We need a floor-standing robot that meters, mixes and pours two-part silicone, and epoxy or polyurethane too, into parts lying on a table. The buyers are small electronics and lighting shops who pot by hand today and will order it from our catalogue. I expect 120 a year. To sell it at about 16,000 dollars we can spend around 7,000 on parts and labour.

The nozzle should cover 600 x 600 x 100 mm, at 500 mm/s sideways, 400 front to back and 150 up and down, and come back to a spot within 0.2 mm. The lifting axis must carry 6 kg besides its own dispensing head, for hose drag and heavier heads. Work weighs up to 30 kg in all and stands up to 80 mm tall, on a table no higher than 850 mm. Ratios run from 1:1 to 10:1, output from 2 to 10 g/s, and the glue is up to 5,000 cP. It should hold 25 litres of A and 7.5 of B. Fillers settle in A, bubbles spoil the parts, and cold rooms thicken everything, so deal with all three. Cleaning up cured glue must be quick.

Keep it within 1.6 m wide, 1.3 m deep and 1.7 m high, and under 300 kg. One person should roll it into place, and then it must stand firm. It gets one 220 V, 16 A socket, 2.5 kW at most, and shop air at 5 to 7 bar. Anyone at the front must be able to cut all motion and heat at once, and nothing may restart by itself. We have the usual machine, sheet-metal and welding shops, printers and a small moulding press, and suppliers for castings, forgings, extrusions, springs, boards, coatings and catalogue parts.

# The design

**Keeping freshly poured parts still**

The first choice is what moves. A table that carries the work front to back would sweep 1,200 mm for 600 mm of travel, nearly the whole depth allowed, and would jolt 30 kg of open, liquid-filled parts at every start. I keep the table still and move a bridge over it. A carriage runs along the bridge and a short vertical slide hangs on the carriage.

The bridge's rails and belts go under the table, out of the drips. Its uprights rise through two side slots and are joined below by a 12 mm tie plate. That costs height: table bearers only 20 mm tall, with 3 mm between them and the tie. If 300 N stood on the middle of one bearer it would sag 300 x 1020³ / (192 x 206,000 x 14,400) = 0.6 mm with rigid ends, or four times that, 2.2 mm, with pinned ends. It clears the tie either way. The table surface ends up at 757 mm.

The gantry takes the left two thirds of one cabinet; console, tanks and pumps take the right third. A separate glue cart would need a second frame and longer hoses, and hose length costs pressure.

**Forces on the three axes**

I estimate 19.5 kg for the bridge, 4 kg for the carriage, 4 kg for slide and head, and add the 6 kg payload. Y therefore moves 33.5 kg. At 2.5 m/s² that is 84 N, plus about 30 N of drag: 114 N. A 2 N m stepper on a 20-tooth, 5 mm pulley (100 mm a turn) holds 126 N, and I count on half of that when running, which is too little. A 2:1 belt stage makes it 50 mm a turn: 250 N holding, about 125 N running.

A belt on one side only would put 114 N x 274 mm = 31 N m of yaw into blocks whose centres are 82 mm apart, so a 12 mm cross shaft drives a belt on each side. The motor sits near the right end, and shaft twist lets the left side lag by about 0.05 mm at 114 N. Ball screws would be stiffer, but two long ones with their bearings don't suit the cost aim. For the same reason X, Y and Z have steppers, not servos.

X moves 14 kg: 42 N at 3 m/s², plus about 20 N of drag. Its 24-tooth, 3 mm pulley gives 170 N holding and about 90 N running. The same push bends the two uprights, 15 mm thick, 107 mm deep and 306 mm tall, by 42 x 306³ / (2 x 12 x 69,000 x 30,100) = 0.02 mm with their ends held.

Z lifts 10 kg, or 98 N. A screw of 10 mm lead with a 1.2 N m motor holds about 670 N and runs at 400 N. That lead would let the head sink without power, so this motor has a brake. The nozzle hangs 160 mm ahead of the Y blocks' centre: 98 N x 160 mm over 82 mm is 190 N on each pair. Speeding up adds more, 84 N x about 350 mm of height over 82 mm, or 360 N. Both are little for 20 mm rails.

**Two liquids that must not meet early**

Piston meters give fixed shots and need refilling. Gear pumps run continuously and set the ratio by speed, so I buy one of 6 cc and one of 3 cc a turn. Unfilled glue of 1.1 g/cc at 10 g/s is 9.1 cc/s. At 10:1 pump A turns at 83 rpm, and at 1:1 pump B turns at 91 rpm, both under the drives' 100.

A drive that peaks at 18 N m could push pump A to 2π x 18 / 6 cc = 188 bar against a cured mixing tube. Each pump therefore has a relief valve set to 20 bar and a switch that stops both pumps at 16.

A static mixing tube is cheaper, but it folds the glue a fixed number of times, and at 10:1 I would want a much longer one, with the beam raised to suit. I turn the element instead, at 3,000 rpm with a 100 W servo, so the tube stays about 160 mm long. A and B leave the manifold through separate 3 mm holes with the shaft between them. Its two seals lie flush in the outlet face, so mixed glue stands only in the disposable tube, and cleaning up means changing that tube with its element and wiping the shaft's tip and the outlet face.

Each side has its own valve, a 5 mm rod with a waist that moves 5 mm down through a lip seal. On its way back it draws the glue in, which stops the drip. At 5 bar a 22 mm piston pushes 190 N. The spring, at 8.3 N/mm, resists with 104 N open and still gives 62 N shut, to close the valve without air.

Tank A has a stirrer for the filler. Both tanks have band heaters, and a vacuum pump draws the air out through a separate trap bowl for each tank, so the liquids don't meet there either.

**What 120 a year pays for**

Moulds and casting tools would be spread over too few machines. The frame is mostly 40 x 2 mm steel tube, sawn and welded. Welding pulls it out of true, so six pads are left 2 mm too thick and faced to one plane afterwards; the 14 mm aluminium rail beds lie on those. Panels, doors, console and covers are laser-cut, and folded where they aren't flat. Most plates that carry bearings or rails are milled from 6061.

The beam is the exception. About 92 m a year at 6.5 kg/m is 0.6 tonne, enough for an extrusion die, and one section gives the web, flanges and screw ribs. Only the rail seats, openings and holes are machined. Tanks are rolled and spun in 304, since they hold glue and get scrubbed. Rails, blocks, screw, belts, motors and all controls but our own motion card are bought.

**Hoses, leads and access**

A large drag chain brings leads and hoses to the right upright, and a small one on the beam feeds the Z unit. The glue hoses climb a mast and arch over to the head, because they are too stiff for the small chain. A divider keeps the wet bay from the electrics. The left door opens on the electrics, the right one on the wet bay and the end of the electrical plate.

Assembly runs upward: frame, electrics and pumps, Y axis, table, beam, Z unit, then the leak-tested valve, tanks, console and panels. In service the tanks are filled through necks, and a lid comes off only for cleaning.

**Check against the brief**

- Travel 600 x 600 x 100 mm: met. The speeds and the 6 kg are met on estimate by the forces above; accelerations are to be tested.
- 0.2 mm repeatability: to be tested.
- Work: the raised nozzle clears the table by 106 mm, so 80 mm parts pass. The table height is met. 30 kg is met over the middle bearer; at the table's side edges, where guards hang 3 mm above the tie, it is to be tested.
- Ratio and output: pump speeds suffice for glue of 1.0 g/cc or more; accuracy at 2 g/s, where pump B may turn at 2.4 rpm, is to be tested.
- 5,000 cP at 10 g/s: filled glue needs up to 15 bar on estimate, only 1 bar below the switch, so it is to be tested. Hose A alone takes 3.8 bar (128 x 5 x 3.1 x 6.06e-6 / (π x 0.01⁴)). Missed for unfilled glue above about 3,900 cP, which runs slower. The glue hoses and the head's passages must get wider bores, and each 3 mm outlet a second hole beside it, as shaft seal and tube mouth leave no room for a wider one; all to be worked out for 5,000 cP under 16 bar. Thicker hoses are stiffer, and their loop may rise past 1.7 m.
- Tanks: 29.6 and 9.4 litres to the rim. Up to the upper floats, 50 mm under the lids, they hold about 26.3 and 7.9: met. Tank B's shell is 285 mm tall for that; one of 260 mm would hold π x 0.98² x 0.25 = 0.75 litres less, and miss the 7.5 by 0.3. At 1:1 tank B empties long before A.
- Epoxy and polyurethane: not shown. Amine hardeners attack the FKM seals, and isocyanates react with the damp air that the tanks' vent lets in. Seals to suit each glue and a dryer on the vent must be worked out.
- Settling, bubbles and cold: provided for, but the hoses aren't heated; results to be tested.
- Quick cleaning: to be tested.
- Size: 1,451 mm wide over switch handle and feet, 1,162 mm deep over buttons and hose tail, both met without the screens, which have 149 and 138 mm left. It is about 1,540 mm high over the hoses with the head left of the middle. With the head far right their loop closes up and rises, perhaps to 1.7 m, so the height is to be tested there; if it goes higher, the mast must be shortened.
- Mass: about 261 kg by estimate, which leaves 39 kg for screens and front door; to be weighed. It has four casters and four screw feet; whether one person can roll it, and how firmly it stands, are to be tested.
- Supply: about 12 A, within the socket's 16. The rated loads add up to 1,500 + 600 + 370 + 120 + 100 + 60 = 2,750 W, above 2.5 kW, though the steppers seldom draw their 600. So the PLC lets only one heater run at a time, which leaves 2,750 - 500 = 2,250 W but warms the tanks more slowly; losses in motors and supplies come on top, so the draw is to be tested. Air at 5 bar leaves 190 - 104 - 54 = 32 N beyond spring and seal drag, but glue at 16 bar pushes back on the 5 mm rod with 31 N. Opening at 5 bar is therefore not assured: the valves need larger cylinders or seals with less drag, and then a test.
- Stopping: two stop buttons and both door contacts drop all drives and heaters, and a restart needs a separate button. The circuit meets that. Without a brake the bridge would coast 33.5 x 0.4² / (2 x 30) = 0.09 m from full speed, so X and Y have power-off brakes too, of 1 N m each; X's stands 25 mm out of the beam's rear cover. Through the belts they hold the bridge with 126 N and the carriage with 87 N. With the drag, these stop in 33.5 x 0.4² / (2 x 156) = 0.017 m and 14 x 0.5² / (2 x 107) = 0.016 m, plus up to 0.025 m while the brakes close, if that takes 0.05 s. Stopping is met on that estimate; the distance is to be tested.
- Cost: not costed; parts and labour must be added up against the 7,000 dollars before release. Steppers, belts, folded sheet and the lack of moulds serve it.

The bridge moves in the open, with no fence or light curtain, and can crush a hand, so guarding is missed. It needs fixed screens and an interlocked front door, within the size allowed, that cuts power to gantry, glue pumps and mixing valve but not to heat, stirring and vacuum; each loading will then end with a reset and a homing run. Two spots in their layout are to be checked: the 11 mm between the chain shelf and tank A's lid, and the top, where hoses near 1.7 m leave no room for a roof and nobody may reach over.

Some weak spots are still open. X, Y and Z have no encoders, so lost steps show only at the next homing; either the robot homes before each batch, or the motors must get encoders. Seal drag in a valve may reach 54 N against the spring's 62, which a weak spring could lose; the larger cylinders, with stronger springs, or the seals with less drag must widen that gap too. The glue hoses have only about 75 mm to spare with the head far left and fully down, and their length must be worked out again for the wider bores.

The model that follows doesn't yet have the wider glue passages, the valves' new cylinders or seals, the seals and vent dryer for epoxy and polyurethane, or the screens with their front door. All must be in it before you release it.

design.py (build123d, millimetres) builds the pieces and their assembly, and ends with product, the parts list, where each made piece names the folder of its shop programs. Part 1 of 6:

FILE: design.py
"""Two-part silicone potting robot: a 600 x 600 x 100 gantry with a dynamic mixing valve, on a cabinet that holds its glue supply and controls."""
import math
from functools import cache

from build123d import *


UP, DOWN, LEFT, RIGHT, FRONT, BACK = (0, 0, 1), (0, 0, -1), (-1, 0, 0), (1, 0, 0), (0, -1, 0), (0, 1, 0)
CUT = Mode.SUBTRACT

# ---------------------------------------------------------------- standards
G1_8, G1_4, G1_2, G2_5 = 9.73, 13.16, 20.96, 75.18  # ISO 228 pipe threads
PITCH = {3: 0.5, 4: 0.7, 5: 0.8, 6: 1, 8: 1.25, 10: 1.5, 16: 2, G1_8: 0.907, G1_4: 1.337, G1_2: 1.814, G2_5: 2.309}
TAP_DRILL = {3: 2.5, 4: 3.3, 5: 4.2, 6: 5, 8: 6.8, 10: 8.5, 16: 14, G1_8: 8.8, G1_2: 19}
CLEAR = {3: 3.4, 4: 4.5, 5: 5.5, 6: 6.6}
COUNTERBORE = {3: 6, 4: 8, 5: 10, 6: 11}
CAP_HEAD = {3: (5.5, 2.5), 4: (7, 3), 5: (8.5, 4), 6: (10, 5)}  # ISO 4762: head, key
BUTTON_HEAD = {3: (5.7, 2), 4: (7.6, 2.5), 5: (9.5, 3), 6: (10.5, 4)}  # ISO 7380: head, key
NUTS = {("ISO4032", 3): (5.5, 2.4), ("ISO4032", 4): (7, 3.2), ("ISO4032", 5): (8, 4.7), ("ISO4032", 6): (10, 5.2), ("ISO4035", 6): (10, 3), ("ISO4035", 8): (13, 4), ("ISO4035", 16): (24, 8)}
LOCK_NUT_H = {4: 5, 5: 6.2, 6: 7}  # ISO 10511
BEARINGS = {"624": (4, 6.9, 13, 5), "625": (5, 8.5, 16, 5), "626": (6, 10.2, 19, 6), "708": (8, 12.5, 22, 7), "6001": (12, 17.1, 28, 8)}  # bore, inner ring, outside, width
NEMA23, NEMA23_BOLTS, NEMA23_PILOT, MOTOR_FLANGE = 57, 47.14, 38.1, 5
SERVO, SERVO_BOLTS, SERVO_PILOT, SERVO_LENGTH = 42, 31, 22, 102
BUTTON_HOLE, CONTROLLER_HOLE, CLINCH_HOLE, STANDOFF_HOLE, DOWEL = 22.3, 45, 5.4, 4.2, 5
RIVET_NUT_D, RIVET_NUT_L = 6, 10  # M4
LEAD_IN, TIGHT, SNUG = 0.5, 0.02, 0.01  # a seat's chamfer; by how much a dowel's hole and a bearing's seat are smaller


def grid(us, vs):
    return [(u, v) for u in us for v in vs]


def both(u, middle=0):
    return middle - u, middle + u


def square(side, u=0, v=0):
    return grid(both(side / 2, u), both(side / 2, v))


def row(count, pitch, middle=0):
    return [middle + (k - (count - 1) / 2) * pitch for k in range(count)]


def ring(count, radius, start=0, u=0, v=0):
    return [(u + radius * math.cos(a), v + radius * math.sin(a)) for a in (math.radians(start + k * 360 / count) for k in range(count))]


def facing(point, way, across=None):
    """A place whose z looks the given way."""
    return Location(Plane(origin=point, z_dir=way, x_dir=across or (BACK if abs(way[0]) == 1 else RIGHT)))


def on(way, level, spots):
    """Places on the face that looks that way from that level; a spot gives the two other coordinates, in the order x, y, z."""
    k = [abs(v) for v in way].index(1)
    return [facing((*spot[:k], level, *spot[k:]), way) for spot in spots]


def within(frames, places):
    return [frame * place for frame in (frames if isinstance(frames, list) else [frames]) for place in places]


# ---------------------------------------------------------------- cabinet
WIDTH, DEPTH = 1400, 1100
TUBE, TUBE_WALL, TUBE_R = 40, 2, 4
FRAME_BOTTOM, FRAME_TOP, DOOR_OPENING = 85, 755, 500
SILL = FRAME_BOTTOM + TUBE
LINTEL = SILL + DOOR_OPENING
WAIST = LINTEL + TUBE
BOTTOM_Z, MID_Z, TOP_Z = SILL - TUBE / 2, LINTEL + TUBE / 2, FRAME_TOP - TUBE / 2
SIDE_X, FRONT_Y, REAR_Y, MID_Y = (WIDTH - TUBE) / 2, TUBE / 2, DEPTH - TUBE / 2, DEPTH / 2
CONSOLE_LEFT, CONSOLE_DEPTH, CONSOLE_RISE = 184, 205, 121
DIVIDER_X = CONSOLE_LEFT - TUBE / 2
GANTRY_X = (DIVIDER_X - SIDE_X) / 2
BAY_X = (DIVIDER_X + SIDE_X) / 2
FRONT_TOP_X = (CONSOLE_LEFT - WIDTH / 2 + TUBE) / 2
DECK_RAIL_Y = (CONSOLE_DEPTH + DEPTH - TUBE) / 2
STUB = FRAME_TOP - TUBE - WAIST
PANEL, SHEET, TOP_SHEET, PAD = 1.2, 1.5, 2, 6
FLOOR_Z, TABLE_Z, BAY_GAP = SILL + SHEET, FRAME_TOP + TOP_SHEET, 5  # divider and electrical plate stop short of the welded rails; slotted straps bridge the gap
BAY_H, STRAP_T, STRAP_SPAN = LINTEL - BAY_GAP - FLOOR_Z, 2, 41
SIDE_HOLES, REAR_HOLES, DECK_RAIL_HOLES = row(3, 450), row(4, 400), row(3, 380)
PANEL_LEVELS = BOTTOM_Z, MID_Z, TOP_Z
PANEL_LAP = 28
TABLE_HALF, TABLE_PLATE, BEARER, HEAD_SUNK = 360, 5, 20, 0.22
TABLE_SCREW_X, STRIP_SCREW_X, TOP_SCREW_Y = both(338, GANTRY_X), both(394, GANTRY_X), 14
DECK_SCREW_X = both(170, BAY_X)
BEARER_X, BEARER_HOLES = row(3, 220), row(3, 440)
SLOT_OUT, SLOT_Y = 395, (205, 985)  # on its buffers the upright leaves 25 mm for a finger
GUARD_L, GUARD_LEG, GUARD_BOLTS = 900, 20, grid([TABLE_HALF - 12], row(3, 400))
CROSS_Y, DECK_BEARER_Y = row(3, 330, 595), (CONSOLE_DEPTH + TUBE / 2, 425, 775)
CASTER_X, CASTER_Y, CASTER_PLATE, CASTER_BOLTS, CASTER_WHEEL, CASTER_TRAIL = 521, 42, (66, 80), grid(both(24), both(30)), 63, 32
CASTER_TOP, CASTER_TURNS, FOOT_LIFT = FRAME_BOTTOM - PAD, (-28, 0, 0, 0), 22
DOOR_GAP, DOOR_THICK, PIVOT_IN = 3, 20, 10
PIVOT_BOSS_D, PIVOT_BOSS_L, BUSH_L, UPPER_BUSH_L, DOOR_FLOAT = 9, 10, 4.8, 6, 1.5
DOOR_W, DOOR_H, PIVOT_X = 634, DOOR_OPENING - 2 * DOOR_GAP, 646.5
DOOR_Z, DOOR_SWING = SILL + DOOR_OPENING / 2, 111.8
PULL_W, PULL_H, PULL_X, PULL_STUDS = 40, 94, 78, 42
CATCH_X, CATCH_HOLES, UNDER_Y = 80, both(14), 30
STRIP_L, STRIP_H = 801, 48.5
STRIP_BOLTS, CONSOLE_BOLTS = both(300, GANTRY_X), both(150, BAY_X)
STRIP_BUTTONS, SOCKET_X, SOCKET_SCREWS = row(5, 56.5, -152), -612, both(12.5)
CONSOLE_TOP, CONSOLE_TOP_Y = TABLE_Z + CONSOLE_RISE, (CONSOLE_RISE + CONSOLE_DEPTH) / 2
SLOPE = facing((0, CONSOLE_RISE / 2, TABLE_Z + CONSOLE_RISE / 2), (0, -1, 1))
SCREEN_AT, SCREEN_SIZE, SCREEN_HOLE, SCREEN_DEEP = (358, 3), (192, 130), (182, 120), 35
CONTROLLER_AT, CONTROLLER_DEEP, RED_BUTTON_AT, STOP_AT = (553, 18), 70, (553, -42), (648, -46)
TOP_BUTTONS, TOWER_X, TOWER_BOLTS, SWITCH_PLATE_X = row(3, 61, 288), 437, ring(3, 27, 90), 561
SWITCH_PLATE_BOLTS, TOGGLES = both(25.5), (-17, -5)
FAN_AT, FAN_BOLTS = (150, 330), 105
MAINS_AT, AIR_AT, EXHAUST_AT, UNION_HOLE = (-560, 200), (300, 200), (405, 200), 21.5
MAIN_SWITCH_AT, MAIN_SWITCH_DEEP, MAIN_SWITCH_BOLTS = (130, 540), 56, square(48)  # on the left panel
SIDE_STUD_AT, REAR_STUD_AT, DOOR_STUD_AT, CONSOLE_STUD_AT, LUG_T, WASHER_T = (420, 180), (-480, 200), (2, 0), (620, 800), 1, 0.5  # for the earth leads
CLIP_Z, CLIP_RISE = 455, 4  # on the front posts, for the doors' earth leads
DIVIDER_HOLE, LEAD_HOLE, DECK_WINDOW, PLATE_WINDOW, DUCT_HOLE, GROMMET_WALL, GROMMET_LIP = 60, 30, 72, (130, 36), (50, 44), 1.2, 2
DIVIDER_HOLES, AIR_SET_AT = [(130, 560), (520, 560), (300, 300)], (330, 480)

# ---------------------------------------------------------------- Y axis, under the table
OVERRUN = 10  # on X and Y, from each end of the programmed travel to its buffer; the home switch trips 2 mm into it
Y_TRAVEL, BRIDGE_Y, Y_MIDDLE = (-120, 480), 415, CROSS_Y[1]
Y_RANGE = Y_TRAVEL[0] - OVERRUN, Y_TRAVEL[1] + OVERRUN
Y_GUIDE = dict(width=20, height=17.5, length=820, pitch=60, size=5, sunk=8.5)  # HGR20
Y_BLOCK = dict(width=44, top=30, under=4.6, length=78, bolts=grid(both(16), both(18)), size=5, thread=6)  # HGH20CA
Y_RAIL_X, BED_W, BED_T, BED_L, BED_BOLT = 330, 60, 14, 920, 21
BED_Z = WAIST + PAD + BED_T
Y_BLOCKS, Y_END, END_BOLTS = both(41), 430, both(20)
TIE_Z, TIE_T, TIE_HALF_Y = BED_Z + Y_BLOCK["top"], 12, 80
SIDE_PLATE, SHAFT_D, SHAFT_RISE = 12, 12, 20
SIDE_PLATE_X = Y_RAIL_X - BED_W / 2
SHAFT_Y, SHAFT_Z = Y_MIDDLE + Y_END, BED_Z - BED_T / 2 + SHAFT_RISE
Y_BELT_X, BELT_W, PULLEY_W, HUB = 274, 15, 18, 7.5
Y_PULLEY, X_PULLEY, BIG_PULLEY, SMALL_PULLEY = (20, 5, 30.7), (24, 3, 22.2), (40, 3, 37.4), (20, 3, 18.3)  # HTD: teeth, pitch, outside
Y_BELT_T, X_BELT_T, Y_TOOTH, X_TOOTH = 1.65, 1.3, 2.1, 1.2
STAGE_X, STAGE_DROP = 239, 70  # next to a bearing, where the belt bends the shaft least
Y_MOTOR_X = STAGE_X + PULLEY_W / 2 + HUB + 3
CLAMP_BOLTS, IDLER_SPACER = grid(both(12.5), both(20)), 6
BUFFER_D, Y_BUFFER_L, X_BUFFER_L, Y_BUFFER_Z = 15, 32, 22, 38
Y_STOP, Y_STOP_BOLTS = (34, 20, 46), both(10.5)
LEDGE_W, LEDGE_H = 3, 2  # the milled edge that a profile rail is pushed against
SWITCH_BOLTS, Y_SWITCH_X, Y_SWITCH_POST = both(7), 110, 25
FLAG_W, FLAG_H, FLAG_BOLTS = 16, 18.5, grid(both(4.5), [10])

# ---------------------------------------------------------------- bridge and X axis
X_TRAVEL, CARRIAGE_X = (-260, 340), -298
X_RANGE = X_TRAVEL[0] - OVERRUN, X_TRAVEL[1] + OVERRUN
OPENING_HALF, BRIDGE_HALF, UPRIGHT_T, UPRIGHT_D = 364, 392, 15, 110
UPRIGHT_X, UPRIGHT_Z = OPENING_HALF + UPRIGHT_T / 2, TIE_Z + TIE_T
BEAM_Z, BEAM_H, END_PLATE = 1100, 134, 10
UPRIGHT_H, BEAM_HALF = BEAM_Z - BEAM_H / 2 - UPRIGHT_Z, BRIDGE_HALF - END_PLATE
DUCT = BRIDGE_HALF - SHEET - OPENING_HALF - UPRIGHT_T
FOOT_BOLTS, FOOT_DOWELS, HEAD_BOLTS = row(3, 36), both(18), row(3, 25)
COVER_SCREW_Z, DUCT_HOLE_AT = (16, 295), (20, 73)
MAST_CLAMP_Z, BRACKET_BOLT_Z, CLAMP_EARS = 230, 125, both(21)
WEB_Y, WEB, BEAM_FLANGE, BEAM_FRONT, BEAM_BACK, COVER_Y = 400, 8, 6, -20, 90, -40  # from the web's face
BEAM_END_BOLTS = grid([WEB / 2], both(56)) + grid([BEAM_BACK - 5], both(62))
BEAM_COVER_SCREWS, REAR_COVER_SCREWS = grid(both(BRIDGE_HALF - END_PLATE / 2), both(43)), grid(row(3, 340), both(62))
X_GUIDE = dict(width=15, height=12.5, length=760, pitch=60, size=4, sunk=5.3)  # EGR15
X_BLOCK = dict(width=34, top=24, under=4.5, length=40, bolts=grid(both(13), [0]), size=4, thread=6)  # EGH15SA
X_RAIL_Z, X_BLOCKS, X_PULLEY_X, X_BELT_Y, X_BUFFER_AT = both(40), both(29), 352, -10.5, (-28.5, 22)
SLIDER_BOLTS, SLIDER_T, X_SWITCH_AT = grid([-7], both(15)), 12, (-318, -2)  # the switch clears the belt's teeth by 1.4
CARRIAGE_W, CARRIAGE_HALF, CARRIAGE_T, ARM_REACH, ARM_Z = 100, 88, 10, 19, 79
Z_BASE_BOLTS, Z_BASE_DOWELS = grid(both(43), [ARM_Z]) + grid(both(20), [-ARM_Z]), grid([0], both(ARM_Z))
X_CLAMP_Z, X_CLAMP_H, X_CLAMP_BOLTS, X_JAW_BOLTS = X_PULLEY[2] / 2 + X_BELT_T, 9.6, both(14), grid(both(6), [3.1])
X_FLAG_X = X_SWITCH_AT[0] - (CARRIAGE_X - GANTRY_X + X_RANGE[0])
MAST_D, MAST_WALL, MAST_L, MAST_OUT, UPPER_CLAMP_Z = 18, 2.5, 450, 29, 46
X_CHAIN, X_CHAIN_Y, X_CHAIN_START, X_CHAIN_LINKS = (34, 15, 25), 0, -305, 13  # width, height, pitch
Y_CHAIN, Y_CHAIN_X, Y_CHAIN_MOUTH, Y_CHAIN_ANCHOR, SHELF_Z, SHELF_T = (80, 52, 45), 242, 405, 585, 885, 4
SOLENOID_AT = (172, 450)

# ---------------------------------------------------------------- Z axis; levels from the beam's middle, y from the screw; under the hood
Z_RANGE, SCREW_Y, SCREW_OUT, SCREW_LEAD = (-94, 16), 328, 19, 10  # from pad to pad; the programmed 100 mm run from -90 to 10, just under the home switch
Z_GUIDE = dict(width=12, height=8, length=200, pitch=25, size=3, sunk=4.5)  # MGN12
Z_BLOCK = dict(width=27, top=13, under=3, length=35, bolts=grid(both(10), both(7.5)), size=3, thread=3.5)  # MGN12C
Z_RAIL_X, Z_RAIL_Z, Z_BASE_T, Z_BASE_Z = both(35), -25, 10, (-134, 124)
SLIDE_Z, SLIDE_H, SLIDE_FRONT, Z_BLOCKS, NUT_Z = 12, 70, -18, both(18), -20
BLOCK_HALF, BLOCK_BOLTS, FIXED_Z, FIXED_H, FOOT_Z, FOOT_H = 28.5, both(19.5), 66, 20, -132, 12
RETAINER_BOLTS, NUT_BOLTS, Z_PADS, Z_SWITCH_Y, Z_FLAG_X = square(23), ring(4, 16, 45), grid(both(23), [-8]), -10, 41.5
Z_PLATE_T, Z_PLATE_BOLTS = 8, grid(both(40), [SCREW_OUT + Z_BASE_T / 2])
HOOD_FRONT, HOOD_TOP, HOOD_TONGUE, BOX_BACK, BOX_Z = -32, 229, 36, 104, (90, 245)
Z_PLATE_Z = Z_BASE_Z[1] + Z_PLATE_T / 2
HOOD_SCREWS, BOX_SCREWS, TONGUE_SCREWS = [(SCREW_OUT + Z_BASE_T / 2, 100), (-13, Z_PLATE_Z)], grid((38, 76), [Z_PLATE_Z]), both(8)
BOX_GLAND_AT, CHAIN_END_BOLTS = (48, 222), grid((7, 19), [WEB_Y + X_CHAIN_Y - SCREW_Y])
BAR_X, BAR_W, BAR_T = 44, 12, 16

# ---------------------------------------------------------------- head; from the mixer's axis at the manifold's underside
HEAD_Y, HEAD_Z, HEAD_BACK, HEAD_PLATE = 255, 1028, 23, 8
PLATE_TOP, PLATE_SHOULDER, PLATE_BOTTOM, TONGUE_W, VALVE_PLATE_W = 113, -61, -171, 46, 64
BAR_LOW_BOLTS, BAR_HIGH_BOLTS = (-45, -14), (66, 102)
VALVE_PLATE_BOLTS, VALVE_DOWELS = grid(both(20), (30, 56)), grid(both(20), [43])
MANIFOLD_HALF, MANIFOLD_H, MANIFOLD_BOLTS, PASSAGE_Z, OUTLET_X = 66, 21, grid(both(20), [13]), 6.5, 6.5
SPIGOT, SPIGOT_PITCH, SPIGOT_L = 22, 1.5, 16
VALVE_X, VALVE, VALVE_H, WINDOW_W, WINDOW_Z, INLET_Z = 49.5, 33, 62, 19, 42, 12
VALVE_BOLTS, CYLINDER_BOLTS = [(11, -11), (-11, 11)], [(13, 13), (-13, -13)]
ROD_D, ROD_STROKE, ROD_SEAL, GLAND_THREAD = 5, 5, (9, 3), 12
CYLINDER_H, CYLINDER_BORE, CYLINDER_FLOOR, CAP_T, PORT_Z = 25, 22, 1.5, 4, (6, 20.5)
CYLINDER_PILOT, CYLINDER_PILOT_H, TOMMY_Z = 24, 2.5, 53
PISTON_Z, PISTON_H, CROWN_D, CROWN_H, PISTON_HUB, SPRING_SEAT, STROKE_SEAL = 13, 6, 19.5, 2, 2.5, 6, 1.3
PISTON_TOP = PISTON_H + CROWN_H + PISTON_HUB
SEAL_WASHER = (6.4, 16, 1)  # bore, outside, thickness; the spring holds it down over the cylinder's rod seal
SPRING_FOOT = CYLINDER_FLOOR + SEAL_WASHER[2]
SPRING = dict(wire=1.7, outer=16, active_coils=3.5, free_length=24, fitted_length=PISTON_Z + SPRING_SEAT - SPRING_FOOT)  # 62 N shut, 104 N open
BRACKET_Z, BRACKET_T, BRACKET_BOLTS = 74, 10, both(21.5)
MIXER_SHAFT, SHAFT_SEAL, BUSH_Z, LEAK_OFF_Z, BEARING_CAP_BOLTS = 4, (8, 3), 10.5, 7, grid(both(11), [0])
SPINDLE_DOWELS, SPINDLE_DOWEL_IN = both(10), 6.5  # they line up the motor's bracket with the manifold
MIXER_D, MIXER_TIP, GUIDE_Z, GUIDE_BOLTS = 12, -175, -145, both(16)

# ---------------------------------------------------------------- glue supply and electrics
TANK_A = dict(at=(472, 600), d=300, high=400, dish=40, bolts=ring(6, 163), filler=(0, -100), low_float=345)  # 30 litres
TANK_B = dict(at=(500, 920), d=200, high=285, dish=26, bolts=ring(4, 113, 45), filler=(0, 0), low_float=230)  # 9 litres
TANK_WALL, TANK_RIM, TANK_FLANGE, GASKET, SKIRT, BOSS_D, BOSS_H = 2, 25, 6, 3, 15, 34, 18
LID_Z = TABLE_Z + TANK_FLANGE + GASKET * 2 / 3  # the wing nuts squeeze the closed-cell gasket by a third
LID_TOP = LID_Z + TANK_FLANGE
LID_A_PORT, LID_B_PORT, LID_A_FLOAT, LID_B_FLOAT, GAUGE_AT = (-106, -30), (70, -20), (40, 118), (-70, 20), (95, 60)
FILL_BORE, FILL_NECK_H, FILL_SEAL_T, FILL_GLASS_T, HANDLE_OUT, HANDLE_TURNS = 66, 16, 2, 6, 118, (60, 240)
STIRRER_SEAL = (24, 5)
DECK_PORTS, DECK_LEAD_HOLE, DECK_WINDOW_Y = [(305, 495), (452, 375)], (345, 825), 540
STIRRER_BOLTS, STIRRER_GEARBOX, STIRRER_SHAFT, STIRRER_L, PADDLE = square(73.5), 42, 15, 400, (80, 50, 3)
PUMP_AT, PUMP_Z, PUMP_SPAN, PUMP_SHEET, PUMP_FEET = [(BAY_X, 130), (500, 280)], 60, 60, 6, square(60)
GLUE_HOSES = 12.5, 10.5  # outside of the braided PTFE hoses A and B
VACUUM_AT, VACUUM_FEET, TRAY_AT, TRAY = (275, 535), grid(both(150), both(60)), (480, 760), (220, 500, 20)
BOARD_X, BOARD_T, BOARD_BOLTS = (-640, 120), 2, row(3, 340)
BOARD_Y = CROSS_Y[0] - TUBE / 2 + BOARD_T
DIN_Z, DIN_X, DIN_BOLTS, DRIVER_Z, WINDOW_ROW, WINDOWS = 545, -340, row(3, 260), 350, 452, (-540, -330, -120)
STEPPER_DRIVER_X, SERVO_DRIVER_X, SUPPLY_X, EARTH_AT = row(5, 50, -490), -320, -160, (-330, 200)
STEPPER_DRIVER_BOLTS, SERVO_DRIVER_BOLTS, SUPPLY_BOLTS = grid([0], both(56)), grid([0], both(72)), grid(both(112), both(40))
CARD_AT, CARD, CARD_BOLTS, CARD_POST = (-490, 205), (160, 100, 1.6), grid(both(75), both(45)), 10
CARD_PLUGS = {"Y driver": (-52, 42), "X driver": (-26, 42), "Z driver": (0, 42), "Pendant": (-72, 0), "PLC": (72, -12),
              "Y home": (-52, -38), "X home": (-26, -38), "Z home": (0, -38), "Valve": (26, -38), "Brake": (42, -38), "24 V": (66, -38)}


# ================================================================ features
def block(xs, ys, zs, mode=Mode.ADD):
    """A box between two limits on each axis."""
    with Locations(tuple((a + b) / 2 for a, b in (xs, ys, zs))):
        Box(*(abs(b - a) for a, b in (xs, ys, zs)), mode=mode)


def boss(d, low, high, places=(Location(),), mode=Mode.ADD):
    """A cylinder along the z of each place."""
    with Locations(*[place * Pos(0, 0, (low + high) / 2) for place in places]):
        Cylinder(d / 2, abs(high - low), mode=mode)


def holes(places, d, depth):
    boss(d, -depth, 0, places, CUT)


def tapped(places, size, screw_in):
    """Blind tapped holes for a screw that goes in so far: two pitches more of thread, and two more of core hole."""
    holes(places, size, screw_in + 2 * PITCH[size])
    holes(places, TAP_DRILL[size], screw_in + 4 * PITCH[size])


def counterbored(places, size, through, sunk):
    holes(places, CLEAR[size], through)
    holes(places, COUNTERBORE[size], sunk)


def countersunk(places, d, mouth):
    with Locations(*[place * Pos(0, 0, -(mouth - d) / 4) for place in places]):
        Cone(d / 2, mouth / 2, (mouth - d) / 2, mode=CUT)


def seat(places, d, depth):
    """A bore that takes a bearing, seal or pilot, with its lead-in."""
    holes(places, d, depth)
    countersunk(places, d, d + 2 * LEAD_IN)


def outline(corners):
    """A face through corners (u, v), or (u, v, radius) where they are rounded."""
    spots, edges = [], []
    for before, here, after in zip(corners[-1:] + corners[:-1], corners, corners[1:] + corners[:1]):
        p, radius = Vector(*here[:2]), here[2] if len(here) > 2 else 0
        a, b = (Vector(*before[:2]) - p).normalized(), (Vector(*after[:2]) - p).normalized()
        half = math.radians(a.get_angle(b)) / 2
        spots.append((p + a * (radius / math.tan(half)), p + (a + b).normalized() * (radius / math.sin(half) - radius), p + b * (radius / math.tan(half))) if radius else (p,))
    for here, after in zip(spots, spots[1:] + spots[:1]):
        if len(here) > 1:
            edges.append(Edge.make_three_point_arc(*here))
        if (after[0] - here[-1]).length > 1e-6:
            edges.append(Edge.make_line(here[-1], after[0]))
    return Face(Wire(edges))


def oblong(us, vs, radius=0):
    return [(us[0], vs[0], radius), (us[1], vs[0], radius), (us[1], vs[1], radius), (us[0], vs[1], radius)]


def mirrored(half):
    """The corners of an outline that is symmetric about u = 0."""
    return half + [(-u, *rest) for u, *rest in reversed(half)]


def folded(path, t, radius=None):
    """The section of bent sheet: one face runs along the path, and the metal lies to its left."""
    radius, near, far = radius or t, [], []
    ways = [(Vector(*b) - Vector(*a)).normalized() for a, b in zip(path, path[1:])]
    for spot, a, b in zip(path, ways[:1] + ways, ways + ways[-1:]):
        across = Vector(-a.Y - b.Y, a.X + b.X) * (t / (1 + a.dot(b)))
        turn = a.cross(b).Z
        radii = (0, 0) if abs(turn) < 1e-9 else (radius + t, radius) if turn > 0 else (radius, radius + t)
        near.append((*spot, radii[0]))
        far.append((spot[0] + across.X, spot[1] + across.Y, radii[1]))
    return near + far[::-1]


def prism(axis, corners, limits, mode=Mode.ADD, spots=((0, 0),)):
    """An outline extruded along "x", "y" or "z" between two limits; its corners give the two other coordinates, in the order x, y, z."""
    plane = {"x": Plane.YZ.offset(min(limits)), "y": Plane.XZ.offset(-max(limits)), "z": Plane.XY.offset(min(limits))}[axis]
    with BuildSketch(plane) as sketch:
        with Locations(*spots):
            add(outline(corners))
    extrude(sketch.sketch, amount=abs(limits[1] - limits[0]), dir=plane.z_dir, mode=mode)


def slots(axis, spots, along, across, limits):
    prism(axis, oblong(both(along / 2), both(across / 2), min(along, across) / 2), limits, CUT, spots)


def turned(profile, mode=Mode.ADD):
    """A half section (radius, z) revolved about z."""
    with BuildSketch(Plane.XZ) as sketch:
        add(outline(profile))
    revolve(sketch.sketch, Axis.Z, mode=mode)


def hexagon(flats):
    return ring(6, flats / math.sqrt(3))


def chamfered_square(side, corner):
    h = side / 2
    return mirrored([(h - corner, -h), (h, corner - h), (h, h - corner), (h - corner, h)])


def sleeve(bore, outside, length):
    with BuildPart() as part:
        boss(outside, 0, length)
        boss(bore, 0, length, mode=CUT)
    return part.part


# ================================================================ frame: welded square tube, each length along x about its middle
def frame_tube(length, wall_holes=(), height=TUBE):
    """The holes for rivet nuts and screws are drilled in the welded frame, from a template of each cover."""
    with BuildPart() as part:
        with BuildSketch(Plane.YZ):
            RectangleRounded(TUBE, height, TUBE_R)
            RectangleRounded(TUBE - 2 * TUBE_WALL, height - 2 * TUBE_WALL, TUBE_R - TUBE_WALL, mode=CUT)
        extrude(amount=length / 2, both=True)
        for size, places in wall_holes:
            holes(places, size, TUBE_WALL)
    return part.part


def make_corner_post():
    return frame_tube(FRAME_TOP - FRAME_BOTTOM)


def make_console_post():
    return frame_tube(WAIST - FRAME_BOTTOM)


def make_centre_post():
    return frame_tube(DOOR_OPENING)


def make_stub_post():
    return frame_tube(STUB)


def make_sill_rail():
    return frame_tube(WIDTH - 2 * TUBE, [(PIVOT_BOSS_D, on(UP, TUBE / 2, grid(both(PIVOT_X), [PIVOT_IN - FRONT_Y])))])


def make_lintel_rail():
    pivots = on(DOWN, -TUBE / 2, grid(both(PIVOT_X), [PIVOT_IN - FRONT_Y]))
    catches = on(DOWN, -TUBE / 2, [(x + u, UNDER_Y - FRONT_Y) for x in both(CATCH_X) for u in CATCH_HOLES])
    bolts = grid(STRIP_BOLTS + CONSOLE_BOLTS, [UNDER_Y - FRONT_Y])  # screw and driver pass the lower wall
    return frame_tube(WIDTH - 2 * TUBE, [(PIVOT_BOSS_D, pivots), (RIVET_NUT_D, catches), (CLEAR[4], on(UP, TUBE / 2, bolts)), (9, on(DOWN, -TUBE / 2, bolts))])


def make_front_top_rail():
    spots = [(x - FRONT_TOP_X, TOP_SCREW_Y - FRONT_Y) for x in TABLE_SCREW_X + STRIP_SCREW_X]
    return frame_tube(CONSOLE_LEFT + WIDTH / 2 - TUBE, [(RIVET_NUT_D, on(UP, TUBE / 2, spots))])


def make_rear_rail():
    top = on(UP, TUBE / 2, grid(TABLE_SCREW_X + STRIP_SCREW_X + DECK_SCREW_X, [FRONT_Y - TOP_SCREW_Y]))
    return frame_tube(WIDTH - 2 * TUBE, [(RIVET_NUT_D, top), (RIVET_NUT_D, on(BACK, TUBE / 2, grid(REAR_HOLES, [0])))])


def make_side_rail():
    return frame_tube(DEPTH - 2 * TUBE, [(RIVET_NUT_D, on(UP, TUBE / 2, grid(SIDE_HOLES, [0]))), (RIVET_NUT_D, on(FRONT, -TUBE / 2, grid(SIDE_HOLES, [0])))])


def make_deck_rail():
    return frame_tube(DEPTH - TUBE - CONSOLE_DEPTH, [(RIVET_NUT_D, on(UP, TUBE / 2, grid(DECK_RAIL_HOLES, [0]))), (RIVET_NUT_D, on(FRONT, -TUBE / 2, grid(DECK_RAIL_HOLES, [0])))])


def make_cross_tube():
    pads = [(x + u, 0) for x in both(Y_RAIL_X) for u in both(BED_BOLT)]  # tapped in line with the bed pads
    nuts = on(FRONT, -TUBE / 2, grid(BOARD_BOLTS, [0])) + on(DOWN, -TUBE / 2, [(0, 0)])
    return frame_tube(DIVIDER_X + SIDE_X - TUBE, [(3, on(UP, TUBE / 2, grid([Y_SWITCH_X], SWITCH_BOLTS))), (6, on(UP, TUBE / 2, pads)), (RIVET_NUT_D, nuts)])


def make_deck_bearer():
    return frame_tube(SIDE_X - DIVIDER_X - TUBE, [(RIVET_NUT_D, on(UP, TUBE / 2, [(x - BAY_X, 0) for x in DECK_SCREW_X]))])


def make_table_bearer():
    return frame_tube(DEPTH - 2 * TUBE, [(RIVET_NUT_D, on(UP, BEARER / 2, grid(BEARER_HOLES, [0])))], height=BEARER)


def make_foot_plug():
    half = TUBE / 2 - TUBE_WALL - 0.1
    with BuildPart() as part:
        prism("z", oblong(both(half), both(half), 2.5), (0, PAD))
        boss(26, PAD, 16)
        holes(on(UP, 16, [(0, 0)]), 16, 16)
    return part.part


def make_caster_plate():
    with BuildPart() as part:
        prism("z", oblong(both(CASTER_PLATE[0] / 2), both(CASTER_PLATE[1] / 2), 4), (0, PAD))
        holes(on(UP, PAD, CASTER_BOLTS), 6, PAD)
    return part.part


def make_bed_pad():
    """The six pads are faced to one plane, drilled and tapped after welding, and left bare."""
    with BuildPart() as part:
        prism("z", oblong(both(BED_W / 2 + 6), both(15), 3), (0, PAD))
        holes(on(UP, PAD, grid(both(BED_BOLT), [0])), 6, PAD)
    return part.part


def make_y_motor_plate():
    """About the motor's axis; the slots tension the belt."""
    with BuildPart() as part:
        prism("x", [(-40, -40, 5), (DEPTH - TUBE - SHAFT_Y, -40), (DEPTH - TUBE - SHAFT_Y, 36), (-40, 36, 5)], (-PAD, 0))
        slots("x", [(0, 0)], NEMA23_PILOT + 0.4, NEMA23_PILOT + 5, (-PAD, 0))
        slots("x", square(NEMA23_BOLTS), 5, 9, (-PAD, 0))
    return part.part


# ================================================================ panels, doors, table and console
FLOOR_SCREWS = grid((-SIDE_X, SIDE_X), SIDE_HOLES)
FLOOR_BOLTS = [(x + u, y + v) for x, y in PUMP_AT for u, v in PUMP_FEET]
VACUUM_BOLTS = [(VACUUM_AT[0] + v, VACUUM_AT[1] + u) for u, v in VACUUM_FEET]
BOARD_FOOT_BOLTS = grid(both(300, GANTRY_X), [BOARD_Y + 15])
LEFT_PANEL_SCREWS = grid([MID_Y + y for y in SIDE_HOLES], PANEL_LEVELS)
RIGHT_PANEL_SCREWS = grid([MID_Y + y for y in SIDE_HOLES], PANEL_LEVELS[:2]) + grid([DECK_RAIL_Y + y for y in DECK_RAIL_HOLES], PANEL_LEVELS[2:])
REAR_PANEL_SCREWS = grid(REAR_HOLES, PANEL_LEVELS)
PANEL_Y, PANEL_Z = (TUBE - PANEL_LAP, DEPTH - TUBE + PANEL_LAP), (SILL - PANEL_LAP, FRAME_TOP - TUBE + PANEL_LAP)
TOP_ENDS = TOP_SCREW_Y, DEPTH - TOP_SCREW_Y
TABLE_SCREWS = [(x - GANTRY_X, y - MID_Y) for x, y in grid(TABLE_SCREW_X, TOP_ENDS)]
STRIP_SCREWS = grid([STRIP_SCREW_X[1] - GANTRY_X], [y - MID_Y for y in TOP_ENDS]) + grid([DIVIDER_X - GANTRY_X], SIDE_HOLES)
DECK_SCREWS = grid(DECK_SCREW_X, [*DECK_BEARER_Y[1:], TOP_ENDS[1]]) + grid([SIDE_X], [DECK_RAIL_Y + y for y in DECK_RAIL_HOLES[1:]])
CONSOLE_FOOT_SCREWS = grid(DECK_SCREW_X, DECK_BEARER_Y[:1])
Y_CHAIN_BOLTS = grid(both(20), [20])
STRAP_Z = MID_Z - STRAP_SPAN


def make_floor():
    with BuildPart() as part:
        prism("z", oblong(both(SIDE_X + 12), both(MID_Y - TUBE - 1), 2), (0, SHEET))
        holes(on(UP, SHEET, FLOOR_SCREWS + grid([DIVIDER_X], SIDE_HOLES)), CLEAR[4], SHEET)
        holes(on(UP, SHEET, [(x, y - MID_Y) for x, y in FLOOR_BOLTS + VACUUM_BOLTS + BOARD_FOOT_BOLTS]), CLEAR[6], SHEET)
    return part.part


def make_divider():
    """Keeps the wet bay from the electrics; its origin is on the floor, on its wet face, under the console's left side."""
    with BuildPart() as part:
        prism("y", folded([(-32, 0), (0, 0), (0, BAY_H), (-32, BAY_H)], PANEL), both(MID_Y - TUBE - 4))
        holes(on(UP, PANEL, grid([-TUBE / 2], SIDE_HOLES)), CLEAR[4], PANEL)
        holes(on(RIGHT, 0, grid(SIDE_HOLES, [STRAP_Z - FLOOR_Z])), CLINCH_HOLE, PANEL)
        holes(on(RIGHT, 0, grid(both(15, AIR_SET_AT[0] - MID_Y), [AIR_SET_AT[1] - FLOOR_Z])), CLEAR[4], PANEL)
        holes(on(RIGHT, 0, [(y - MID_Y, z - FLOOR_Z) for y, z in DIVIDER_HOLES]), DIVIDER_HOLE, PANEL)
    return part.part


def make_strap():
    """Ties a sheet's top edge to the rail above; its slot takes up the weldment's error."""
    with BuildPart() as part:
        prism("z", oblong(both(10), (-STRAP_SPAN - 9.5, 10), 3), (0, STRAP_T))
        holes(on(UP, STRAP_T, [(0, 0)]), CLEAR[4], STRAP_T)
        slots("z", [(0, -STRAP_SPAN)], CLEAR[4], 11, (0, STRAP_T))
    return part.part


def make_left_panel():
    with BuildPart() as part:
        prism("x", oblong(PANEL_Y, PANEL_Z, 5), (-PANEL, 0))
        holes(on(RIGHT, 0, LEFT_PANEL_SCREWS + square(FAN_BOLTS, *FAN_AT)), CLEAR[4], PANEL)
        holes(on(RIGHT, 0, [(MAIN_SWITCH_AT[0] + u, MAIN_SWITCH_AT[1] + v) for u, v in MAIN_SWITCH_BOLTS]), CLEAR[4], PANEL)
        holes(on(RIGHT, 0, [MAIN_SWITCH_AT]), 12, PANEL)
        holes(on(RIGHT, 0, [SIDE_STUD_AT]), 4, PANEL)
        slots("x", grid([FAN_AT[0]], row(9, 11, FAN_AT[1])), 88, 6, (-PANEL, 0))
        slots("x", grid(row(2, 110, 850), row(6, 14, 520)), 88, 6, (-PANEL, 0))
    return part.part


def make_right_panel():
    step_y, step_z = CONSOLE_DEPTH + TUBE - PANEL_LAP, LINTEL + PANEL_LAP
    with BuildPart() as part:
        prism("x", [(PANEL_Y[0], PANEL_Z[0], 5), (PANEL_Y[1], PANEL_Z[0], 5), (PANEL_Y[1], PANEL_Z[1], 5), (step_y, PANEL_Z[1], 5), (step_y, step_z, 5), (PANEL_Y[0], step_z, 5)], (0, PANEL))
        holes(on(RIGHT, PANEL, RIGHT_PANEL_SCREWS), CLEAR[4], PANEL)
        holes(on(RIGHT, PANEL, [SIDE_STUD_AT]), 4, PANEL)
        slots("x", grid(row(2, 110, 220), row(6, 14, 220)), 88, 6, (0, PANEL))
    return part.part


def make_rear_panel():
    with BuildPart() as part:
        prism("y", oblong(both(WIDTH / 2 - TUBE + PANEL_LAP), PANEL_Z, 5), (0, PANEL))
        holes(on(BACK, PANEL, REAR_PANEL_SCREWS), CLEAR[4], PANEL)
        holes(on(BACK, PANEL, [MAINS_AT, AIR_AT]), 20.5, PANEL)
        holes(on(BACK, PANEL, [EXHAUST_AT]), UNION_HOLE, PANEL)
        holes(on(BACK, PANEL, [REAR_STUD_AT]), 4, PANEL)
        slots("y", grid(row(3, 110, -250), row(6, 14, 260)), 88, 6, (0, PANEL))
    return part.part


def make_door():
    """A folded tray about its pivot line; turned over, it is the right door."""
    left, right, skin, back, bend = -PIVOT_IN, DOOR_W - PIVOT_IN, -PIVOT_IN, DOOR_THICK - PIVOT_IN, 2 * PANEL
    with BuildPart() as part:
        prism("z", folded([(left, back), (left, skin), (right, skin), (right, back)], PANEL), both(DOOR_H / 2 - bend))
        prism("x", folded([(back, DOOR_H / 2), (skin, DOOR_H / 2), (skin, -DOOR_H / 2), (back, -DOOR_H / 2)], PANEL), (left + bend, right - bend))
        holes(on(UP, DOOR_H / 2, [(0, 0)]), 8.2, DOOR_H)
        prism("y", oblong(both(17, PIVOT_X - PULL_X), both(37), 2), (skin, skin + PANEL), CUT)
        holes(on(FRONT, skin, grid([PIVOT_X - PULL_X], both(PULL_STUDS))), CLEAR[3], PANEL)
        holes(on(LEFT, left, [DOOR_STUD_AT]), 4, PANEL)
    return part.part


def make_pivot_boss():
    """Welded into the frame's tube on its chamfer and dressed flush, it gives the door's pivot screw its thread."""
    r, chamfer = PIVOT_BOSS_D / 2, 1.2
    with BuildPart() as part:
        turned([(2.5, 0), (r, 0), (r, PIVOT_BOSS_L - chamfer), (r - chamfer, PIVOT_BOSS_L), (2.5, PIVOT_BOSS_L)])
    return part.part


def door_bush(collar, length):
    """Screwed to the frame; the door runs on its neck."""
    with BuildPart() as part:
        turned([(2.6, 0), (6, 0), (6, collar), (4, collar), (4, length), (2.6, length)])
    return part.part


def make_door_bush():
    """The door lies on its collar, under the pivot screw's head."""
    return door_bush(DOOR_GAP - 0.1, BUSH_L)


def make_upper_door_bush():
    """The door floats on its long neck, which takes up paint and the weldment's error."""
    return door_bush(DOOR_GAP - DOOR_FLOAT, UPPER_BUSH_L)


def make_button_strip():
    with BuildPart() as part:
        prism("x", folded([(14, STRIP_H), (0, STRIP_H), (0, 0), (38, 0)], SHEET), both(STRIP_L / 2))
        holes(on(FRONT, 0, [(x - GANTRY_X, STRIP_H / 2) for x in STRIP_BUTTONS]), BUTTON_HOLE, SHEET)
        prism("y", oblong(both(9.8, SOCKET_X - GANTRY_X), both(5.5, STRIP_H / 2), 2), (0, SHEET), CUT)  # D-sub 9
        holes(on(FRONT, 0, [(SOCKET_X - GANTRY_X + u, STRIP_H / 2) for u in SOCKET_SCREWS]), CLEAR[3], SHEET)
        holes(on(UP, SHEET, [(x - GANTRY_X, UNDER_Y) for x in STRIP_BOLTS]), CLINCH_HOLE, SHEET)
    return part.part


def make_console_shell():
    with BuildPart() as part:
        path = [(CONSOLE_DEPTH + 32, TABLE_Z + SHEET), (CONSOLE_DEPTH, TABLE_Z + SHEET), (CONSOLE_DEPTH, CONSOLE_TOP), (CONSOLE_RISE, CONSOLE_TOP), (0, TABLE_Z), (0, WAIST), (38, WAIST)]
        prism("x", folded(path, SHEET), (CONSOLE_LEFT + 0.5, WIDTH / 2))
        with BuildSketch(Plane(SLOPE)):
            with Locations(SCREEN_AT):
                RectangleRounded(*SCREEN_HOLE, 1)
            with Locations(CONTROLLER_AT):
                RectangleRounded(CONTROLLER_HOLE, CONTROLLER_HOLE, 1)
            with Locations(RED_BUTTON_AT, STOP_AT):
                Circle(BUTTON_HOLE / 2)
        extrude(amount=-SHEET, mode=CUT)
        holes(on(UP, CONSOLE_TOP, grid(TOP_BUTTONS, [CONSOLE_TOP_Y])), BUTTON_HOLE, SHEET)
        holes(on(UP, CONSOLE_TOP, [(TOWER_X, CONSOLE_TOP_Y)]), 14, SHEET)
        holes(on(UP, CONSOLE_TOP, [(TOWER_X + u, CONSOLE_TOP_Y + v) for u, v in TOWER_BOLTS] + [(SWITCH_PLATE_X + u, CONSOLE_TOP_Y) for u in SWITCH_PLATE_BOLTS]), CLEAR[3], SHEET)
        prism("z", oblong(both(12, SWITCH_PLATE_X - 7), both(9, CONSOLE_TOP_Y), 2), (CONSOLE_TOP - SHEET, CONSOLE_TOP), CUT)
        holes(on(UP, TABLE_Z + SHEET, CONSOLE_FOOT_SCREWS), CLEAR[4], SHEET)
        holes(on(UP, WAIST + SHEET, grid(CONSOLE_BOLTS, [UNDER_Y])), CLINCH_HOLE, SHEET)
        holes(on(BACK, CONSOLE_DEPTH, [CONSOLE_STUD_AT]), 4, SHEET)
    return part.part


def make_console_cheek():
    """Fills an end of the shell, up to its inner face."""
    crease = SHEET * math.tan(math.radians(22.5))
    corners = [(SHEET, WAIST + SHEET, SHEET), (39, WAIST + SHEET), (39, WAIST), (CONSOLE_DEPTH - SHEET, WAIST), (CONSOLE_DEPTH - SHEET, CONSOLE_TOP - SHEET, SHEET),
               (CONSOLE_RISE + crease, CONSOLE_TOP - SHEET, SHEET), (SHEET, TABLE_Z - crease, SHEET)]
    with BuildPart() as part:
        prism("x", corners, (0, SHEET))
    return part.part


def make_table_plate():
    with BuildPart() as part:
        prism("z", oblong(both(TABLE_HALF), both(MID_Y - TUBE - 1), 3), (-TABLE_PLATE, 0))
        holes(on(UP, 0, grid(BEARER_X, BEARER_HOLES)), CLEAR[4], TABLE_PLATE)
        countersunk(on(UP, 0, grid(BEARER_X, BEARER_HOLES)), CLEAR[4], 9.4)
        holes(on(UP, 0, [(side * x, Y_MIDDLE - MID_Y + y) for side in both(1) for x, y in GUARD_BOLTS]), 3, TABLE_PLATE)
    return part.part


def make_slot_guard():
    """Hangs under the table's edge, 3 mm over the tie, between the upright's slot and the belts. Its origin is under the table plate, in the middle of the gantry."""
    with BuildPart() as part:
        prism("y", folded([(TABLE_HALF, -GUARD_LEG), (TABLE_HALF, 0), (TABLE_HALF - GUARD_LEG, 0)], SHEET), both(GUARD_L / 2))
        holes(on(UP, 0, GUARD_BOLTS), CLEAR[3], SHEET)
    return part.part


def make_table():
    with BuildPart() as part:
        prism("z", oblong(both(TABLE_HALF), both(MID_Y), 1), (0, TOP_SHEET))
        holes(on(UP, TOP_SHEET, TABLE_SCREWS), CLEAR[4], TOP_SHEET)
    return part.part


def make_side_strip():
    """The right strip, from the table's middle; turned over, it is the left one. Its notch is the upright's slot."""
    inner, outer, (start, end) = TABLE_HALF + 1, CONSOLE_LEFT - GANTRY_X, (y - MID_Y for y in SLOT_Y)
    with BuildPart() as part:
        prism("z", [(inner, -MID_Y), (outer, -MID_Y, 1), (outer, MID_Y, 1), (inner, MID_Y), (inner, end), (SLOT_OUT, end, 2), (SLOT_OUT, start, 2), (inner, start)], (0, TOP_SHEET))
        holes(on(UP, TOP_SHEET, STRIP_SCREWS), CLEAR[4], TOP_SHEET)
    return part.part


def make_deck():
    with BuildPart() as part:
        prism("z", oblong((CONSOLE_LEFT + 0.5, WIDTH / 2), (CONSOLE_DEPTH + 1, DEPTH), 1), (0, TOP_SHEET))
        holes(on(UP, TOP_SHEET, DECK_SCREWS + CONSOLE_FOOT_SCREWS), CLEAR[4], TOP_SHEET)
        for tank in (TANK_A, TANK_B):
            holes(on(UP, TOP_SHEET, [tank["at"]]), tank["d"] + 8, TOP_SHEET)
            holes(on(UP, TOP_SHEET, [(tank["at"][0] + u, tank["at"][1] + v) for u, v in tank["bolts"]]), CLEAR[6], TOP_SHEET)
        holes(on(UP, TOP_SHEET, DECK_PORTS), UNION_HOLE, TOP_SHEET)
        holes(on(UP, TOP_SHEET, [DECK_LEAD_HOLE]), LEAD_HOLE, TOP_SHEET)
        prism("z", oblong(both(DECK_WINDOW / 2, Y_CHAIN_X), both(DECK_WINDOW / 2, DECK_WINDOW_Y), 10), (0, TOP_SHEET), CUT)
        holes(on(UP, TOP_SHEET, [(Y_CHAIN_X + u, Y_CHAIN_ANCHOR + v) for u, v in Y_CHAIN_BOLTS]), CLEAR[4], TOP_SHEET)
    return part.part


def make_drip_tray():
    """A channel; its ends are welded in tight."""
    x, rim = TRAY[0] / 2, TRAY[2]
    with BuildPart() as part:
        prism("y", folded([(-x, rim), (-x, 0), (x, 0), (x, rim)], PANEL), both(TRAY[1] / 2))
    return part.part


def make_tray_end():
    with BuildPart() as part:
        prism("y", mirrored([(TRAY[0] / 2 - PANEL, PANEL, PANEL), (TRAY[0] / 2 - PANEL, TRAY[2])]), both(PANEL / 2))
    return part.part


DIN_SCREWS = [(DIN_X + u, DIN_Z) for u in DIN_BOLTS]

DRIVER_SCREWS = ([(x + u, DRIVER_Z + v) for x in STEPPER_DRIVER_X for u, v in STEPPER_DRIVER_BOLTS] + [(SERVO_DRIVER_X + u, DRIVER_Z + v) for u, v in SERVO_DRIVER_BOLTS]
                 + [(SUPPLY_X + u, DRIVER_Z + v) for u, v in SUPPLY_BOLTS])
CARD_SCREWS = [(CARD_AT[0] + u, CARD_AT[1] + v) for u, v in CARD_BOLTS]
BOARD_TOP_SCREWS = [(GANTRY_X + u, STRAP_Z) for u in BOARD_BOLTS]


def make_electrical_plate():
    """Stands on the floor, flush with the face of the first cross tube; y = 0 is its back."""
    with BuildPart() as part:
        prism("x", folded([(30, FLOOR_Z + BAY_H), (-BOARD_T, FLOOR_Z + BAY_H), (-BOARD_T, FLOOR_Z), (30, FLOOR_Z)], BOARD_T), BOARD_X)
        holes(on(BACK, 0, DIN_SCREWS + DRIVER_SCREWS + BOARD_TOP_SCREWS + [EARTH_AT]), CLINCH_HOLE, BOARD_T)
        holes(on(BACK, 0, CARD_SCREWS), STANDOFF_HOLE, BOARD_T)
        slots("y", grid(WINDOWS, [WINDOW_ROW]), *PLATE_WINDOW, (-BOARD_T, 0))
        holes(on(UP, FLOOR_Z + BOARD_T, [(x, y - BOARD_Y) for x, y in BOARD_FOOT_BOLTS]), CLEAR[6], BOARD_T)
    return part.part


def make_motion_card():
    with BuildPart() as part:
        prism("z", oblong(both(CARD[0] / 2), both(CARD[1] / 2)), (0, CARD[2]))
        holes(on(UP, CARD[2], CARD_BOLTS), 3.2, CARD[2])
    return part.part


# ================================================================ Y axis
def rail_bolts(guide):
    return row(int(guide["length"] // guide["pitch"] + (guide["length"] % guide["pitch"] > 0)), guide["pitch"])


Y_STOP_FACE = TIE_HALF_Y + (Y_RANGE[1] - Y_RANGE[0]) / 2 + Y_BUFFER_L
BED_STOP_BOLTS = grid(Y_STOP_BOLTS, both(Y_STOP_FACE + Y_STOP[1] / 2))
BED_BOLTS = grid(both(BED_BOLT), [y - Y_MIDDLE for y in CROSS_Y])
TIE_BLOCK_BOLTS = [(x + u, y + v) for x in both(Y_RAIL_X) for y in Y_BLOCKS for u, v in Y_BLOCK["bolts"]]
TIE_CLAMP_BOLTS = [(x + u, v) for x in both(Y_BELT_X) for u, v in CLAMP_BOLTS]
Y_FLAG_Y = CROSS_Y[0] - BRIDGE_Y - Y_RANGE[0]


def make_y_bed():
    """About the middle of the rail's seat; the side plates lie on its -x side."""
    edge = Y_GUIDE["width"] / 2
    with BuildPart() as part:
        block(both(BED_W / 2), both(BED_L / 2), (-BED_T, 0))
        block((edge, edge + LEDGE_W), both(Y_GUIDE["length"] / 2), (0, LEDGE_H))
        holes(on(UP, 0, grid([0], rail_bolts(Y_GUIDE)) + BED_STOP_BOLTS), 5, BED_T)
        counterbored(on(UP, 0, BED_BOLTS), 6, BED_T, 7.5)
        tapped(on(LEFT, -BED_W / 2, [(y + v, -BED_T / 2) for y in both(Y_END) for v in END_BOLTS]), 5, 8)
    return part.part


def make_y_stop():
    """Stands on the bed beyond the rail, and holds a buffer end-on to the tie; y = 0 is its face."""
    wide, long, high = Y_STOP
    with BuildPart() as part:
        block(both(wide / 2), (0, long), (0, high))
        holes(on(UP, high, grid(Y_STOP_BOLTS, [long / 2])), CLEAR[5], high)
        tapped(on(FRONT, 0, [(0, Y_BUFFER_Z)]), 5, 8)
    return part.part


def make_shaft_housing():
    """About the shaft, with x = 0 on the bed."""
    with BuildPart() as part:
        prism("x", mirrored([(28, -SHAFT_RISE - 7, 2), (28, -6, 4), (16, 21, 8)]), (-SIDE_PLATE, 0))
        seat(on(LEFT, -SIDE_PLATE, [(0, 0)]), BEARINGS["6001"][2] - SNUG, BEARINGS["6001"][3])
        holes(on(LEFT, -SIDE_PLATE, [(0, 0)]), 24, SIDE_PLATE)
        holes(on(LEFT, -SIDE_PLATE, grid(END_BOLTS, [-SHAFT_RISE])), CLEAR[5], SIDE_PLATE)
    return part.part


IDLER_EAR = (Y_END - BED_L / 2 - 14, Y_END - BED_L / 2 - 4)


def make_y_idler_plate():
    """Slides on the bed's side; a jack screw in its ear bears on the bed's end. Turned over, it serves the left side."""
    with BuildPart() as part:
        prism("z", [(-SIDE_PLATE, IDLER_EAR[0]), (16, IDLER_EAR[0]), (16, IDLER_EAR[1]), (0, IDLER_EAR[1]), (0, 32), (-SIDE_PLATE, 32)], both(SHAFT_RISE + 8))
        slots("x", grid(END_BOLTS, [0]), 12, CLEAR[5], (-SIDE_PLATE, 0))
        holes(on(LEFT, -SIDE_PLATE, grid([0], both(SHAFT_RISE))), 5, SIDE_PLATE)
        holes(on(FRONT, IDLER_EAR[0], [(9, 0)]), 5, IDLER_EAR[1] - IDLER_EAR[0])
    return part.part


SHAFT_FLATS, SHAFT_FLAT = (*both(Y_BELT_X - (PULLEY_W + HUB) / 2), STAGE_X + (PULLEY_W + HUB) / 2), (12, 0.5)


def make_cross_shaft():
    with BuildPart() as part:
        boss(SHAFT_D, *both(SIDE_PLATE_X - 2), [facing((0, 0, 0), RIGHT)])
        for x in SHAFT_FLATS:
            block(both(SHAFT_FLAT[0] / 2, x), both(SHAFT_D), (SHAFT_D / 2 - SHAFT_FLAT[1], SHAFT_D), CUT)
    return part.part


def make_shaft_spacer():
    return sleeve(SHAFT_D + 0.2, 16, SIDE_PLATE_X - SIDE_PLATE - Y_BELT_X - PULLEY_W / 2)


def make_idler_spacer():
    return sleeve(5.1, 8, IDLER_SPACER)


def make_y_belt_clamp():
    """Its grooves take the belt's teeth; z = 0 lies under the tie."""
    with BuildPart() as part:
        prism("z", oblong(both(18), both(28), 2), (-9, 0))
        block(both(BELT_W / 2 + 1), both(28), (-Y_BELT_T, 0), CUT)
        slots("z", grid([0], row(10, Y_PULLEY[1])), BELT_W + 2, 3.4, (-Y_BELT_T - Y_TOOTH, 0))
        holes(on(UP, 0, CLAMP_BOLTS), 4, 9)
    return part.part


def make_tie_plate():
    with BuildPart() as part:
        prism("z", oblong(both(OPENING_HALF + UPRIGHT_T), both(TIE_HALF_Y), 5), (0, TIE_T))
        prism("z", oblong(both(75), both(45), 15), (0, TIE_T), CUT, [(-155, 0), (10, 0)])
        counterbored(on(UP, TIE_T, TIE_BLOCK_BOLTS), 5, TIE_T, 5.5)
        counterbored(on(UP, TIE_T, TIE_CLAMP_BOLTS), 4, TIE_T, 4.5)
        holes(on(UP, TIE_T, grid(both(UPRIGHT_X), FOOT_BOLTS)), CLEAR[6], TIE_T)
        holes(on(UP, TIE_T, grid(both(UPRIGHT_X), FOOT_DOWELS)), DOWEL - TIGHT, TIE_T)
        holes(on(UP, TIE_T, [(Y_SWITCH_X + v, Y_FLAG_Y + u) for u, v in FLAG_BOLTS]), 3, TIE_T)
    return part.part


def make_home_flag():
    """The blade stands about y = 0 and runs along x."""
    with BuildPart() as part:
        prism("x", folded([(-SHEET / 2, FLAG_H), (-SHEET / 2, 0), (14, 0)], SHEET), both(FLAG_W / 2))
        holes(on(UP, SHEET, FLAG_BOLTS), CLEAR[3], SHEET)
    return part.part


# ================================================================ bridge and X axis
DUCT_POSTS = grid(CLAMP_EARS, (BRACKET_BOLT_Z, MAST_CLAMP_Z))


def make_upright():
    """About the middle of its foot; +x is the outer side."""
    with BuildPart() as part:
        prism("z", oblong(both(UPRIGHT_T / 2), both(UPRIGHT_D / 2 - SHEET)), (0, UPRIGHT_H))
        tapped(on(DOWN, 0, grid([0], FOOT_BOLTS)), 6, 13)
        holes(on(DOWN, 0, grid([0], FOOT_DOWELS)), DOWEL + 0.05, 11)
        tapped(on(UP, UPRIGHT_H, grid([0], HEAD_BOLTS)), 6, 14)
        tapped(on(RIGHT, UPRIGHT_T / 2, DUCT_POSTS), 5, 8)
        for way in (FRONT, BACK):
            tapped(on(way, way[1] * (UPRIGHT_D / 2 - SHEET), grid([0], COVER_SCREW_Z)), 4, 6.5)
    return part.part


def upright_cover(wired):
    """With the upright it forms a cable duct."""
    inner, outer, half = -UPRIGHT_T / 2, BRIDGE_HALF - UPRIGHT_X, UPRIGHT_D / 2
    with BuildPart() as part:
        prism("z", folded([(inner, -half), (outer, -half), (outer, half), (inner, half)], SHEET), (3, UPRIGHT_H))
        holes(on(FRONT, -half, grid([0], COVER_SCREW_Z)), CLEAR[4], UPRIGHT_D)
        if wired:
            holes(on(RIGHT, outer, DUCT_POSTS), CLEAR[5], SHEET)
            slots("x", [DUCT_HOLE_AT], *DUCT_HOLE, (outer - SHEET, outer))
    return part.part


def make_left_upright_cover():
    return upright_cover(False)


def make_right_upright_cover():
    return upright_cover(True)


X_LEDGE, X_SEAT_STOCK = X_RAIL_Z[1] - X_GUIDE["width"] / 2, 1
CABLE_WAY, CABLE_WAY_Y = 7.5, (14, 64)
